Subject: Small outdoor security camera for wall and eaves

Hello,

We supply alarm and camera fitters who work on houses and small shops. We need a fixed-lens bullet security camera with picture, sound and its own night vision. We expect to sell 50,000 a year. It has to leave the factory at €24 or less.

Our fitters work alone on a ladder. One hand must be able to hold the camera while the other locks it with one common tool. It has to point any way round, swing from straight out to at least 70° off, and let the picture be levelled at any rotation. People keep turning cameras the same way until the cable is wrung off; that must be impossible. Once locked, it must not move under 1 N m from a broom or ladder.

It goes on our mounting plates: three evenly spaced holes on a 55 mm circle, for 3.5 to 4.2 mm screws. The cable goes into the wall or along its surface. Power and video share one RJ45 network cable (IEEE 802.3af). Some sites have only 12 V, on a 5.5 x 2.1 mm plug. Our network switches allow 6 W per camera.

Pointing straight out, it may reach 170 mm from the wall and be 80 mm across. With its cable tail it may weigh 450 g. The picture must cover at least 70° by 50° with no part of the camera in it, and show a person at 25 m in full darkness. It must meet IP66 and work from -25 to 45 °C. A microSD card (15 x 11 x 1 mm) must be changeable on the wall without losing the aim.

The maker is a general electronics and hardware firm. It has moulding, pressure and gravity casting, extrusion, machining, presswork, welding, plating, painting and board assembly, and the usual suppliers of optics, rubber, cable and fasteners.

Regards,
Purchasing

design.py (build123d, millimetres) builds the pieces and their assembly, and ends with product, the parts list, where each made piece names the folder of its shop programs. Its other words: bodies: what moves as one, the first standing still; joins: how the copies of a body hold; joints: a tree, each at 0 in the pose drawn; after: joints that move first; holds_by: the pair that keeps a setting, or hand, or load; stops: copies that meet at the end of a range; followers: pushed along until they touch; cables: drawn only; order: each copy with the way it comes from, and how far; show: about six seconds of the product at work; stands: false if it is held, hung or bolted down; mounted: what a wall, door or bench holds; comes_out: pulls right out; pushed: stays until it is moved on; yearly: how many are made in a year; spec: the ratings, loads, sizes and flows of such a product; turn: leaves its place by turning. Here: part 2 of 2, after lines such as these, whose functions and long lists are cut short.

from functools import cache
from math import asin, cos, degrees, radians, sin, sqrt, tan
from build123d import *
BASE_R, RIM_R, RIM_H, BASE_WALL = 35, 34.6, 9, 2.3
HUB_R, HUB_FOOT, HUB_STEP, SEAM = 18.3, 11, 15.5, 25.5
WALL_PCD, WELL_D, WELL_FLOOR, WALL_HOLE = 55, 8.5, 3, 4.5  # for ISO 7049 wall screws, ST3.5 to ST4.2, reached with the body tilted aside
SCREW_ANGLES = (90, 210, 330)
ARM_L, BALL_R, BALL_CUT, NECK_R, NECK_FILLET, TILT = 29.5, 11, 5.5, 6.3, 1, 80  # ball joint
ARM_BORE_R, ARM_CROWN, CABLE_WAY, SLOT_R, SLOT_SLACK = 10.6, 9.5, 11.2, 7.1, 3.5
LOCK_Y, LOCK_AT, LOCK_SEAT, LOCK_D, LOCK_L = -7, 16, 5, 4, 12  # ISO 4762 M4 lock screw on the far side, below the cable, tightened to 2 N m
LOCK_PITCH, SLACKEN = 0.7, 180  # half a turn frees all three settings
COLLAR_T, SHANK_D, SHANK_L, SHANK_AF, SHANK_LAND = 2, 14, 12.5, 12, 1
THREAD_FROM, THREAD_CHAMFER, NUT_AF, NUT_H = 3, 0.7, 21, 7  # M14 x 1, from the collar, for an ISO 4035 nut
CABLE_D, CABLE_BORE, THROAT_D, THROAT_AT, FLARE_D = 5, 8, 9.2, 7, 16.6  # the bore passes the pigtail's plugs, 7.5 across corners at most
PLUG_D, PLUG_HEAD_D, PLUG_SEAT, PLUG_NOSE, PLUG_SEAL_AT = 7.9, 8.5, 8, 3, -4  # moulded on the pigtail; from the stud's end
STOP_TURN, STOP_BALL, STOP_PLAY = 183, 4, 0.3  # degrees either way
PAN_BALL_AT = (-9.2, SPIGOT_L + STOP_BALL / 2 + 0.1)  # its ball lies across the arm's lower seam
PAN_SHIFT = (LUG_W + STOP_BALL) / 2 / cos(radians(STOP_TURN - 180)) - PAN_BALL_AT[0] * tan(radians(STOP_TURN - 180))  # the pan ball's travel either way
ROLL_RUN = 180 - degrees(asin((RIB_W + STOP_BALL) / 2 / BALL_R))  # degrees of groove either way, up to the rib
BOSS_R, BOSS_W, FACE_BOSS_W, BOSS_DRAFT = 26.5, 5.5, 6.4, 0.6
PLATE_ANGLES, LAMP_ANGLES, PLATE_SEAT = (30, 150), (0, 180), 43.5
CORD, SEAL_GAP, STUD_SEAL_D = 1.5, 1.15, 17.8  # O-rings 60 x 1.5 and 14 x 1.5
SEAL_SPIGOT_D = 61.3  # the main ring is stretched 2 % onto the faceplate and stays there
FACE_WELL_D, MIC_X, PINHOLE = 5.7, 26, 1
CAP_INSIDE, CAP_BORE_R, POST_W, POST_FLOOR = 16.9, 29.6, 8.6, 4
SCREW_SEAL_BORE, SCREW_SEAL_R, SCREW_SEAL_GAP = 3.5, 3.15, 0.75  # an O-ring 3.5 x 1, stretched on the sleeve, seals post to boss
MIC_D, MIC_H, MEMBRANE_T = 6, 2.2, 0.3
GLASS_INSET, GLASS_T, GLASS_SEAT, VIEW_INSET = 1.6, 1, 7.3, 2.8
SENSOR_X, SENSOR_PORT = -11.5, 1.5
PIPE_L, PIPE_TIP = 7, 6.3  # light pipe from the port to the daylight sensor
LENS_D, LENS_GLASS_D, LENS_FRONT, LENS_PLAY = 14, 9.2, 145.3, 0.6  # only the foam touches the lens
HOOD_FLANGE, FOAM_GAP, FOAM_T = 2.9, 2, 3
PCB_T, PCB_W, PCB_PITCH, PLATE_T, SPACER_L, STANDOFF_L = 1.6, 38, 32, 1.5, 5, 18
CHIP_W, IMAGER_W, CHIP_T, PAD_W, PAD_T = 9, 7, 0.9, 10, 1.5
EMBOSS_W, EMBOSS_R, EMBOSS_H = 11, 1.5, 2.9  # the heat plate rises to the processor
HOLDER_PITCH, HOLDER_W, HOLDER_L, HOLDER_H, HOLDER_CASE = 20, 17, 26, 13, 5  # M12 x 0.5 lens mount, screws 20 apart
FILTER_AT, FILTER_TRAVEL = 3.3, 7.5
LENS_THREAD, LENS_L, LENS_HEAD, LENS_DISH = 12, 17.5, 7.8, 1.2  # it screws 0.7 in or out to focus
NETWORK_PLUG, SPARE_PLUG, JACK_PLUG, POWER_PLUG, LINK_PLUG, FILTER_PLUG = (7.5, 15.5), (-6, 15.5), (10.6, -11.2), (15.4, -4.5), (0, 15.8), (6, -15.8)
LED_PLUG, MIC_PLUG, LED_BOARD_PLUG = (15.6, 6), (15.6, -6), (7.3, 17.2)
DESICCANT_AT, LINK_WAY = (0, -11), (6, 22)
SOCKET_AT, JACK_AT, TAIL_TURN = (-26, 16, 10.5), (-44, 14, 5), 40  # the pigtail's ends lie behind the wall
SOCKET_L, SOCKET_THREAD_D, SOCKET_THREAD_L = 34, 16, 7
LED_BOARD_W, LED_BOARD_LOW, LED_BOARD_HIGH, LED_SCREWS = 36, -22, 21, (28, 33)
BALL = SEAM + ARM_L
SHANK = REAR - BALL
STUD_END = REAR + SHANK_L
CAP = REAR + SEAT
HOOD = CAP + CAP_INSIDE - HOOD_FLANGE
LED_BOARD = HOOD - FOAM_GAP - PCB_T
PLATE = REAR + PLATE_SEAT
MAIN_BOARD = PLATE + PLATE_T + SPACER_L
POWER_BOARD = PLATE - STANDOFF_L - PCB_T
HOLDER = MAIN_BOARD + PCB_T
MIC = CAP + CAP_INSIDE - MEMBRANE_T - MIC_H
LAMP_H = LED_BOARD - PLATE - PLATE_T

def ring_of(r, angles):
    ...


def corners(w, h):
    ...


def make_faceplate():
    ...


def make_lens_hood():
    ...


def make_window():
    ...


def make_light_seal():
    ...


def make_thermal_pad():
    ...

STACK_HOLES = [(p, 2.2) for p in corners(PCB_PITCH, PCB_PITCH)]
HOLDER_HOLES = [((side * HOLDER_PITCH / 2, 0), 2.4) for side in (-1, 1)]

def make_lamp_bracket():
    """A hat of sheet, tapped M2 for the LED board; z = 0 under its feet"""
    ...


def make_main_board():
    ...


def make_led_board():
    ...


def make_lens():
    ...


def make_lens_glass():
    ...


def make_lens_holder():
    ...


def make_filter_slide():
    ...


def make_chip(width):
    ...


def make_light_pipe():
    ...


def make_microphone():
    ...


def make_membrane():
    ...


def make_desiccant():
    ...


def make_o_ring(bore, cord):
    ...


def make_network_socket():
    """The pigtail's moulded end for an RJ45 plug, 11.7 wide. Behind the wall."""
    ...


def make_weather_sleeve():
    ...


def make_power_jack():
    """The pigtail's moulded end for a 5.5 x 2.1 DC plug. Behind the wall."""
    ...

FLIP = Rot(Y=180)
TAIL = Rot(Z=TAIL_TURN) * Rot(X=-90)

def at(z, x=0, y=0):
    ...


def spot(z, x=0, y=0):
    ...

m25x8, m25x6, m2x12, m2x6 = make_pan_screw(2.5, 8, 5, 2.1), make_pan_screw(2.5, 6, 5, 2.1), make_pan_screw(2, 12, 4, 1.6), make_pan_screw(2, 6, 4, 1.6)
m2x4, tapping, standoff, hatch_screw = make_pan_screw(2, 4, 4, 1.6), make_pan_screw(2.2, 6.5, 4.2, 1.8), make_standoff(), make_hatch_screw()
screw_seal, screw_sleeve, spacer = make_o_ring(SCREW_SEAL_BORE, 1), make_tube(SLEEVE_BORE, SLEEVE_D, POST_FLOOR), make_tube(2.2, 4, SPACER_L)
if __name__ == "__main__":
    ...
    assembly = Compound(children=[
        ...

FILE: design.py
        *[at(POWER_BOARD, *p) * FLIP * m2x6 for p, d in STACK_HOLES],  # Board screw
        at(PLATE, *DESICCANT_AT) * FLIP * make_desiccant(),  # Desiccant-1
        *[at(PLATE + PLATE_T, *p) * spacer for p, d in STACK_HOLES],  # Spacer
        at(PLATE + PLATE_T + EMBOSS_H) * make_thermal_pad(),  # Thermal pad-1
        at(MAIN_BOARD - CHIP_T) * make_chip(CHIP_W),  # Processor-1

        at(HOLDER) * make_chip(IMAGER_W),  # Image sensor-1
        at(MAIN_BOARD) * make_main_board(),  # Main board-1
        *[at(HOLDER, *p) * m2x12 for p, d in STACK_HOLES],  # Stack screw
        at(HOLDER) * make_lens_holder(),  # Lens holder-1
        at(HOLDER + FILTER_AT, 0, -FILTER_TRAVEL / 2) * make_filter_slide(),  # Filter slide-1
        *[at(MAIN_BOARD, *p) * FLIP * tapping for p, d in HOLDER_HOLES],  # Holder screw
        at(LENS_FRONT - LENS_L) * make_lens(),  # Lens-1
        at(LENS_FRONT - LENS_DISH) * make_lens_glass(),  # Lens glass-1
        at(CAP + SEAL_GAP / 2) * make_o_ring(SEAL_SPIGOT_D, CORD),  # Main seal-1
        at(CAP) * make_faceplate(),  # Faceplate-1
        *[at(CAP, *p) * screw_sleeve for p in ring_of(BOSS_R, SCREW_ANGLES)],  # Screw sleeve
        *[at(CAP + SCREW_SEAL_GAP / 2, *p) * screw_seal for p in ring_of(BOSS_R, SCREW_ANGLES)],  # Screw seal
        *[at(CAP + POST_FLOOR, *p) * m25x8 for p in ring_of(BOSS_R, SCREW_ANGLES)],  # Face screw
        at(HOOD) * make_lens_hood(),  # Lens hood-1
        at(HOOD + GLASS_SEAT) * make_window(),  # Window-1
        at(HOOD + PIPE_TIP - PIPE_L, SENSOR_X) * make_light_pipe(),  # Light pipe-1
        at(HOOD - FOAM_GAP) * make_light_seal(),  # Light seal-1
        at(PLATE + PLATE_T) * make_lamp_bracket(),  # Lamp bracket-1
        *[at(PLATE + 2 * PLATE_T, *p) * m25x8 for p in ring_of(BOSS_R, LAMP_ANGLES)],  # Bracket screw
        at(LED_BOARD) * make_led_board(),  # LED board-1
        *[at(LED_BOARD + PCB_T, *p) * m2x4 for p in corners(*LED_SCREWS)],  # LED board screw
        at(MIC + MIC_H, MIC_X) * make_membrane(),  # Membrane-1
        at(MIC, MIC_X) * make_microphone(),  # Microphone-1
        Pos(SOCKET_AT) * TAIL * make_network_socket(),  # Network socket-1
        Pos(SOCKET_AT) * TAIL * Pos(Z=SOCKET_L - SOCKET_THREAD_L) * make_weather_sleeve(),  # Weather sleeve-1
        Pos(JACK_AT) * TAIL * make_power_jack(),  # Power jack-1
    ])


def made(folder, material, finish):
    return {"folder": folder, "material": material, "finish": finish}


def bought(name, material, finish, grams, **more):
    return {"bought": name, "material": material, "finish": finish, "grams": grams, **more}


def thread(male, d, pitch, start, end):
    return {"male": male, "d": d, "pitch": pitch, "from": start, "to": end}


def copies(name, count):
    return [f"{name}-{k + 1}" for k in range(count)]


def put(names, way=None, travel=30):
    step = {"put": [names] if isinstance(names, str) else names}
    return {**step, "from": way, "travel": travel} if way else step


def lead(d, finish, *through):
    return {"d": d, "finish": finish, "through": [list(point) for point in through]}


def cores(d, colours, across, *through):
    """Wires inside the camera, side by side at the sockets' 1 mm pitch along the axes named in across."""
    middle = (len(colours) - 1) / 2
    return [lead(d, f"{colour} rubber", *[("camera", [v + (k - middle) * (axis in across) for axis, v in zip("xyz", place)], way) for place, way in through])
            for k, colour in enumerate(colours)]


FRONT, BACK, FAR, NEAR, OVER, UNDER = [1, 0, 0], [-1, 0, 0], [0, 1, 0], [0, -1, 0], [0, 0, 1], [0, 0, -1]
ALLOY, WHITE = "aluminium A380", "#e9e9ec paint"
HOLDER_UNIT = "M12 lens holder with day/night IR-cut filter switch, 3.3 V coil, screws 20 apart"
LENS_UNIT = "board lens M12 x 0.5, 3.6 mm F1.6, 5 MP"
PIGTAIL = "camera pigtail with RJ45 socket, 5.5 x 2.1 DC jack and moulded-on keyed sealing plug"
TAIL_WAY = [sin(radians(TAIL_TURN)), -cos(radians(TAIL_TURN)), 0]
NOSE = spot(STUD_END + PLUG_NOSE)
ARM = ["Arm tapped half-1", "Arm clamp half-1"]
CAMERA = ["Ball stud-1", "Stud seal-1", "Stud nut-1", "Cable plug-1", "Plug seal-1", "Cable clip-1", "Housing-1", "Hatch-1", "Hatch gasket-1", "Heat plate-1", "Power board-1",
          "Desiccant-1", "Thermal pad-1", "Processor-1", "Image sensor-1", "Main board-1", "Lens holder-1", "Lens-1", "Lens glass-1", "Main seal-1", "Faceplate-1", "Lens hood-1",
          "Window-1", "Light pipe-1", "Light seal-1", "Lamp bracket-1", "LED board-1", "Membrane-1", "Microphone-1",
          *[c for name in ("Hatch screw", "Holder screw", "Plate screw", "Bracket screw") for c in copies(name, 2)],
          *[c for name in ("Screw sleeve", "Screw seal", "Face screw") for c in copies(name, 3)],
          *[c for name in ("Standoff", "Board screw", "Spacer", "Stack screw", "LED board screw") for c in copies(name, 4)]]

product = {
    "name": "Bullet network camera",
    "yearly": 50000,
    "pieces": {
        "Base": made("base", ALLOY, WHITE),
        "Arm tapped half": made("arm_tapped", ALLOY, WHITE),
        "Arm clamp half": made("arm_clamp", ALLOY, WHITE),
        "Ball stud": {**made("ball_stud", ALLOY, WHITE), "threads": [thread(True, SHANK_D, 1, [0, 0, SHANK + THREAD_FROM], [0, 0, SHANK + SHANK_L])]},
        "Housing": made("housing", ALLOY, WHITE),
        "Hatch": made("hatch", ALLOY, WHITE),
        "Hatch gasket": made("hatch_gasket", "silicone", "grey rubber"),
        "Heat plate": made("heat_plate", "aluminium 5052-H32", "aluminium"),
        "Lamp bracket": {**made("lamp_bracket", "aluminium 5052-H32", "aluminium"),
                         "threads": [thread(False, 2, 0.4, [*p, LAMP_H], [*p, LAMP_H - PLATE_T]) for p in corners(*LED_SCREWS)]},
        "Thermal pad": made("thermal_pad", "silicone", "blue rubber"),  # ceramic-filled gap pad of 3 W/m K
        "Faceplate": made("faceplate", "PC", "#0a0a0c plastic"),  # black grade that passes infrared
        "Lens hood": made("lens_hood", "PC", "#1c1c1f plastic"),
        "Light seal": made("light_seal", "foam", "black foam"),  # closed-cell EPDM
        "Main board": made("main_board", "FR4", "green"),
        "Power board": made("power_board", "FR4", "green"),
        "LED board": made("led_board", "FR4", "black"),
        "Window": bought("coated cover glass 27.2 x 18.2 x 1", "glass", "clear", 1.2),
        "Lens": bought(LENS_UNIT, "aluminium", "black paint", 5, threads=[thread(True, LENS_THREAD, 0.5, [0, 0, 0], [0, 0, LENS_L - LENS_HEAD])]),
        "Lens glass": bought(LENS_UNIT, "glass", "#14555c plastic", 0.2),
        "Lens holder": bought(HOLDER_UNIT, "PBT-GF30", "black plastic", 4, threads=[thread(False, LENS_THREAD, 0.5, [0, 0, HOLDER_H], [0, 0, HOLDER_CASE])]),
        "Filter slide": bought(HOLDER_UNIT, "glass", "clear", 0.3),  # two panes in a carrier
        "Processor": bought("5 MP video processor chip with memory and Ethernet, QFN-64 9 x 9, 1 W", "epoxy", "black plastic", 0.2),
        "Image sensor": bought("5 MP 1/2.7 inch CMOS image sensor chip, glass-topped, 7 x 7", "glass", "black plastic", 0.1),
        "Light pipe": bought("round light pipe 1.5 x 7, clear", "acrylic", "clear", 0.02),
        "Microphone": bought("wired electret microphone 6 x 2.2 with two leads and plug", "aluminium", "aluminium", 0.2),
        "Membrane": bought("self-adhesive waterproof acoustic membrane 6 x 0.3", "fabric", "black", 0.01),  # expanded PTFE on an adhesive ring
        "Desiccant": bought("self-adhesive silica gel sachet 1 g", "paper", "white", 1),
        "Network socket": bought(PIGTAIL, "PVC", "white plastic", 16, threads=[thread(True, SOCKET_THREAD_D, 1.5, [0, 0, SOCKET_L - SOCKET_THREAD_L], [0, 0, SOCKET_L])]),
        "Power jack": bought(PIGTAIL, "PVC", "white plastic", 6),
        "Cable plug": bought(PIGTAIL, "PVC", "white plastic", 0.5),
        "Plug seal": bought(PIGTAIL, "silicone", "black rubber", 0.02),  # O-ring 6 x 1, which comes fitted
        "Weather sleeve": bought("screw-on weather sleeve for an RJ45 pigtail, IP67, with O-ring, split bush and cap", "PA6", "white plastic", 8,
                                 threads=[thread(False, SOCKET_THREAD_D, 1.5, [0, 0, 0], [0, 0, SOCKET_THREAD_L + 2])]),
        "Grommet": bought("split rubber grommet for a 10 mm hole, 10 x 4.8, 1.5 mm panel", "rubber EPDM", "black rubber", 0.8, flexible=True),
        "Screw sleeve": bought("knurled compression limiter for M2.5, bore 2.7, outside 3.8, 4 long, brass", "brass", "brass", 0.19),
        "Spacer": bought("round spacer M2 x 5, bore 2.2, outside 4, brass", "brass", "brass", 0.37),
        "Standoff": bought("hexagon standoff M2 x 18, female-female, 4 across flats, brass", "brass", "brass", 1.8,
                           threads=[thread(False, 2, 0.4, [0, 0, 0], [0, 0, 6]), thread(False, 2, 0.4, [0, 0, STANDOFF_L], [0, 0, STANDOFF_L - 6])]),
        "Main seal": {"bought": "ORING 60x1.5", "material": "silicone"},  # 50 Shore A, so that three screws close it
        "Stud seal": {"bought": "ORING 14x1.5", "material": "silicone"},
        "Screw seal": {"bought": "ORING 3.5x1", "material": "silicone"},
        "Stud nut": {"bought": "ISO4035 M14x1"},
        "Cable clip": {"bought": "DIN6799 6"},
        "Stop ball": {"bought": f"BALL {STOP_BALL}", "material": "stainless steel 304", "finish": "stainless steel"},
        "Lock screw": {"bought": "ISO4762 M4x12", "material": "stainless steel 304", "finish": "stainless steel"},

        "Face screw": {"bought": "ISO7045 M2.5x8", "material": "stainless steel 304", "finish": "blackened steel"},
        "Hatch screw": {"bought": "ISO4762 M2x6", "material": "stainless steel 304", "finish": "stainless steel"},
        "Plate screw": {"bought": "ISO7045 M2.5x6"},
        "Bracket screw": {"bought": "ISO7045 M2.5x8"},
        "Board screw": {"bought": "ISO7045 M2x6"},
        "Stack screw": {"bought": "ISO7045 M2x12"},
        "Holder screw": {"bought": "TAPPING 2.2x6.5"},
        "LED board screw": {"bought": "ISO7045 M2x4"},
    },
    "bodies": {"base": ["Base-1", "Grommet-1"], "arm": ARM, "lock": ["Lock screw-1"], "camera": CAMERA, "filter": ["Filter slide-1"],
               "pan ball": ["Stop ball-1"], "roll ball": ["Stop ball-2"]},

    "joins": [
        ["Lens hood-1", "Faceplate-1", "glue"], ["Window-1", "Lens hood-1", "glue"], ["Microphone-1", "Faceplate-1", "glue"],  # an elastic, watertight bead all round
        ["Membrane-1", "Faceplate-1", "glue"], ["Desiccant-1", "Heat plate-1", "glue"], ["Thermal pad-1", "Heat plate-1", "glue"],  # each by its own adhesive face
        ["Lens-1", "Lens holder-1", "glue"], ["Stud nut-1", "Ball stud-1", "glue"],  # thread locker
        ["Lens glass-1", "Lens-1", "glue"],
        ["Processor-1", "Main board-1", "solder"], ["Image sensor-1", "Main board-1", "solder"], ["Light pipe-1", "Lens hood-1", "glue"],
        *[[copy, "Faceplate-1", "press"] for copy in copies("Screw sleeve", 3)],  # set in with a hot tip, so that the PC flows into the knurl and doesn't stay stretched
    ],
    "joints": [
        # Pan and roll stop just past half a turn either way, and the cable takes that as twist behind its keyed plug
        {"name": "pan", "type": "hinge", "on": "base", "moves": "arm", "at": spot(SEAM), "axis": FRONT, "range": [-STOP_TURN, STOP_TURN],
         "after": {"lock": SLACKEN}, "holds_by": ["Arm clamp half-1", "Base-1"]},
        {"name": "lock", "type": "screw", "on": "arm", "moves": "lock", "at": spot(SEAM + LOCK_AT, 0, LOCK_Y), "axis": FAR, "pitch": LOCK_PITCH, "range": [0, 360 * (LOCK_L - LOCK_SEAT) / LOCK_PITCH],
         "comes_out": True},
        {"name": "aim", "type": "ball", "on": "arm", "moves": "camera", "at": spot(BALL), "axis": FRONT,
         "range": {"tilt": [-SLOT_SLACK, SLOT_SLACK], "lean": [-TILT - SLOT_SLACK, SLOT_SLACK], "turn": [-STOP_TURN, STOP_TURN]},
         "after": {"lock": SLACKEN}, "holds_by": ["Arm clamp half-1", "Ball stud-1"]},
        {"name": "pan stop", "type": "slide", "on": "arm", "moves": "pan ball", "at": spot(SEAM + PAN_BALL_AT[1], 0, PAN_BALL_AT[0]), "axis": FAR, "range": [-PAN_SHIFT, PAN_SHIFT]},
        {"name": "roll stop", "type": "hinge", "on": "camera", "moves": "roll ball", "at": spot(BALL), "axis": FRONT, "range": [-ROLL_RUN, ROLL_RUN]},
        {"name": "night", "type": "slide", "on": "camera", "moves": "filter", "at": spot(HOLDER + FILTER_AT), "axis": OVER, "range": [0, FILTER_TRAVEL],
         "holds_by": ["Filter slide-1", "Lens holder-1"]},  # the unit's coil throws it and its magnet holds it at either end
    ],
    "followers": [{"joint": "pan stop", "between": ["Stop ball-1", "Base-1"], "pushed": True},
                  {"joint": "roll stop", "between": ["Stop ball-2", "Arm clamp half-1"], "pushed": True}],
    "stops": [*[{"joint": "pan", "at": side * STOP_TURN, "between": ["Stop ball-1", half]} for side, half in zip((1, -1), ARM)],
              *[{"joint": "aim.turn", "at": side * STOP_TURN, "between": ["Stop ball-2", "Ball stud-1"]} for side in (1, -1)]],
    "cables": [
        lead(CABLE_D, "white rubber", ("base", SOCKET_AT, TAIL_WAY), ("base", spot(-10, 2, -8), [1, -0.3, 1]), ("base", spot(RIM_H), FRONT), ("base", spot(SEAM), FRONT),
             ("camera", spot(BALL + THROAT_AT), FRONT), ("camera", NOSE, FRONT)),
        lead(3, "white rubber", ("base", JACK_AT, TAIL_WAY), ("base", [SOCKET_AT[0] - 3, SOCKET_AT[1] - 2, SOCKET_AT[2]], FAR)),
        *cores(2, ["grey"], "", (NOSE, FRONT), (spot(POWER_BOARD - 7, 2, 8), [-0.2, 0.3, 1]), (spot(POWER_BOARD, *NETWORK_PLUG), FRONT)),
        *cores(0.9, ["blue", "brown"], "y", (NOSE, FRONT), (spot(POWER_BOARD - 7, -3, 8), [-0.2, -0.3, 1]), (spot(POWER_BOARD, *SPARE_PLUG), FRONT)),
        *cores(0.9, ["red", "black"], "y", (NOSE, FRONT), (spot(POWER_BOARD - 7, 6, -6), [-0.1, 1, -1]), (spot(POWER_BOARD, *JACK_PLUG), FRONT)),
        *cores(2.5, ["grey"], "", (spot(POWER_BOARD + PCB_T, *POWER_PLUG), FRONT), (spot(PLATE - 7, 9, 12), OVER), (spot(PLATE, *LINK_WAY), FRONT),
               (spot(HOLDER + 4, *LINK_WAY), FRONT), (spot(HOLDER, *LINK_PLUG), BACK)),
        *cores(0.8, ["white", "yellow", "black", "red"], "yz", (spot(HOLDER, *LED_PLUG), FRONT), (spot(HOLDER + 8, 13, 16), OVER), (spot(LED_BOARD, 9, 25), FRONT),
               (spot(LED_BOARD + PCB_T + 1.5, *LED_BOARD_PLUG), UNDER)),
        *cores(0.8, ["black", "red"], "yz", (spot(HOLDER, *MIC_PLUG), FRONT), (spot(HOLDER + 9, 18, 4), OVER), (spot(HOLDER + 10, 22, 10), FAR), (spot(MIC, MIC_X), FRONT)),
        *cores(0.8, ["blue", "white"], "y", (spot(HOLDER, *FILTER_PLUG), FRONT), (spot(HOLDER + HOLDER_CASE + 3, 0, -HOLDER_L / 2), OVER)),
    ],
    "order": [
        put("Housing-1"), put("Stud seal-1", BACK), put("Ball stud-1", BACK), put("Stud nut-1", FRONT, 85),
        put("Arm tapped half-1", NEAR), put("Base-1", FAR, 60), put(copies("Stop ball", 2), FAR, 40), put("Arm clamp half-1", FAR, 40), put("Lock screw-1", FAR, 40),
        # The finished pigtail goes in from behind, plugs first and key up, over the lock screw's boss, with pan and roll at 0
        {"put": ["Network socket-1", "Power jack-1", "Cable plug-1", "Plug seal-1"], "path": [[-23, 0, 0], [-5, 0, 1.5], [-16.5, 0, 0], [-2.5, 0, -1.8], [-45, 0, 0]]},
        {"put": ["Cable clip-1"], "path": [[0, -10, 0], [85, 0, 0]]}, put("Grommet-1", BACK), put("Weather sleeve-1", [-v for v in TAIL_WAY]),
        {"group": "imager", "steps": [put("Main board-1"), put("Processor-1", BACK), put("Image sensor-1", FRONT), put(["Lens holder-1", "Filter slide-1"], FRONT),
                                      put(copies("Holder screw", 2), BACK), put(["Lens-1", "Lens glass-1"], FRONT)]},
        {"group": "stack", "steps": [put("Power board-1"), put(copies("Standoff", 4), FRONT), put(copies("Board screw", 4), BACK), put("Heat plate-1", FRONT),
                                     put("Desiccant-1", UNDER), put(["Thermal pad-1", *copies("Spacer", 4)], FRONT), put("@imager", FRONT), put(copies("Stack screw", 4), FRONT)]},
        put("@stack", FRONT, 70), put(copies("Plate screw", 2), FRONT, 50),
        {"group": "front", "steps": [put("Faceplate-1"), put(copies("Screw sleeve", 3), BACK), put(copies("Screw seal", 3), BACK), put("Main seal-1", BACK), put("Lens hood-1", BACK),
                                     put("Light pipe-1", BACK), put("Window-1", FRONT), put("Membrane-1", BACK), put("Microphone-1", BACK)]},
        {"group": "lamp", "steps": [put("Lamp bracket-1"), put("LED board-1", FRONT), put(copies("LED board screw", 4), FRONT)]},
        # The leads of lamp and microphone are plugged in before the lamp covers their sockets
        put("@lamp", FRONT, 45), put(copies("Bracket screw", 2), FRONT, 50), put("Light seal-1", FRONT), put("@front", FRONT), put(copies("Face screw", 3), FRONT),
        {"group": "lid", "steps": [put("Hatch-1"), put("Hatch gasket-1", OVER)]}, put("@lid", UNDER), put(copies("Hatch screw", 2), UNDER),
    ],
    "show": [
        {"move": {"lock": SLACKEN}, "seconds": 0.6},
        {"move": {"aim.lean": -60}, "seconds": 1.3},
        {"move": {"pan": -60, "aim.turn": 45, "aim.lean": -40}, "seconds": 1.8},
        {"move": {"lock": 0}, "seconds": 0.6},
        {"move": {"night": FILTER_TRAVEL}, "seconds": 0.4},
        {"light": True, "seconds": 1.3},
    ],
    "stands": False,
    "mounted": ["Base-1"],
    "spec": {"grams": 389, "volts": 12, "watts": 5, "ip": 66, "mates": [["Base-1", f"PCD {WALL_PCD}"]],  # 12 V at the jack or 48 V over the network
             "loads": [{"joint": "pan", "newton_metres": 1}, {"joint": "aim", "newton_metres": 1}]},
}
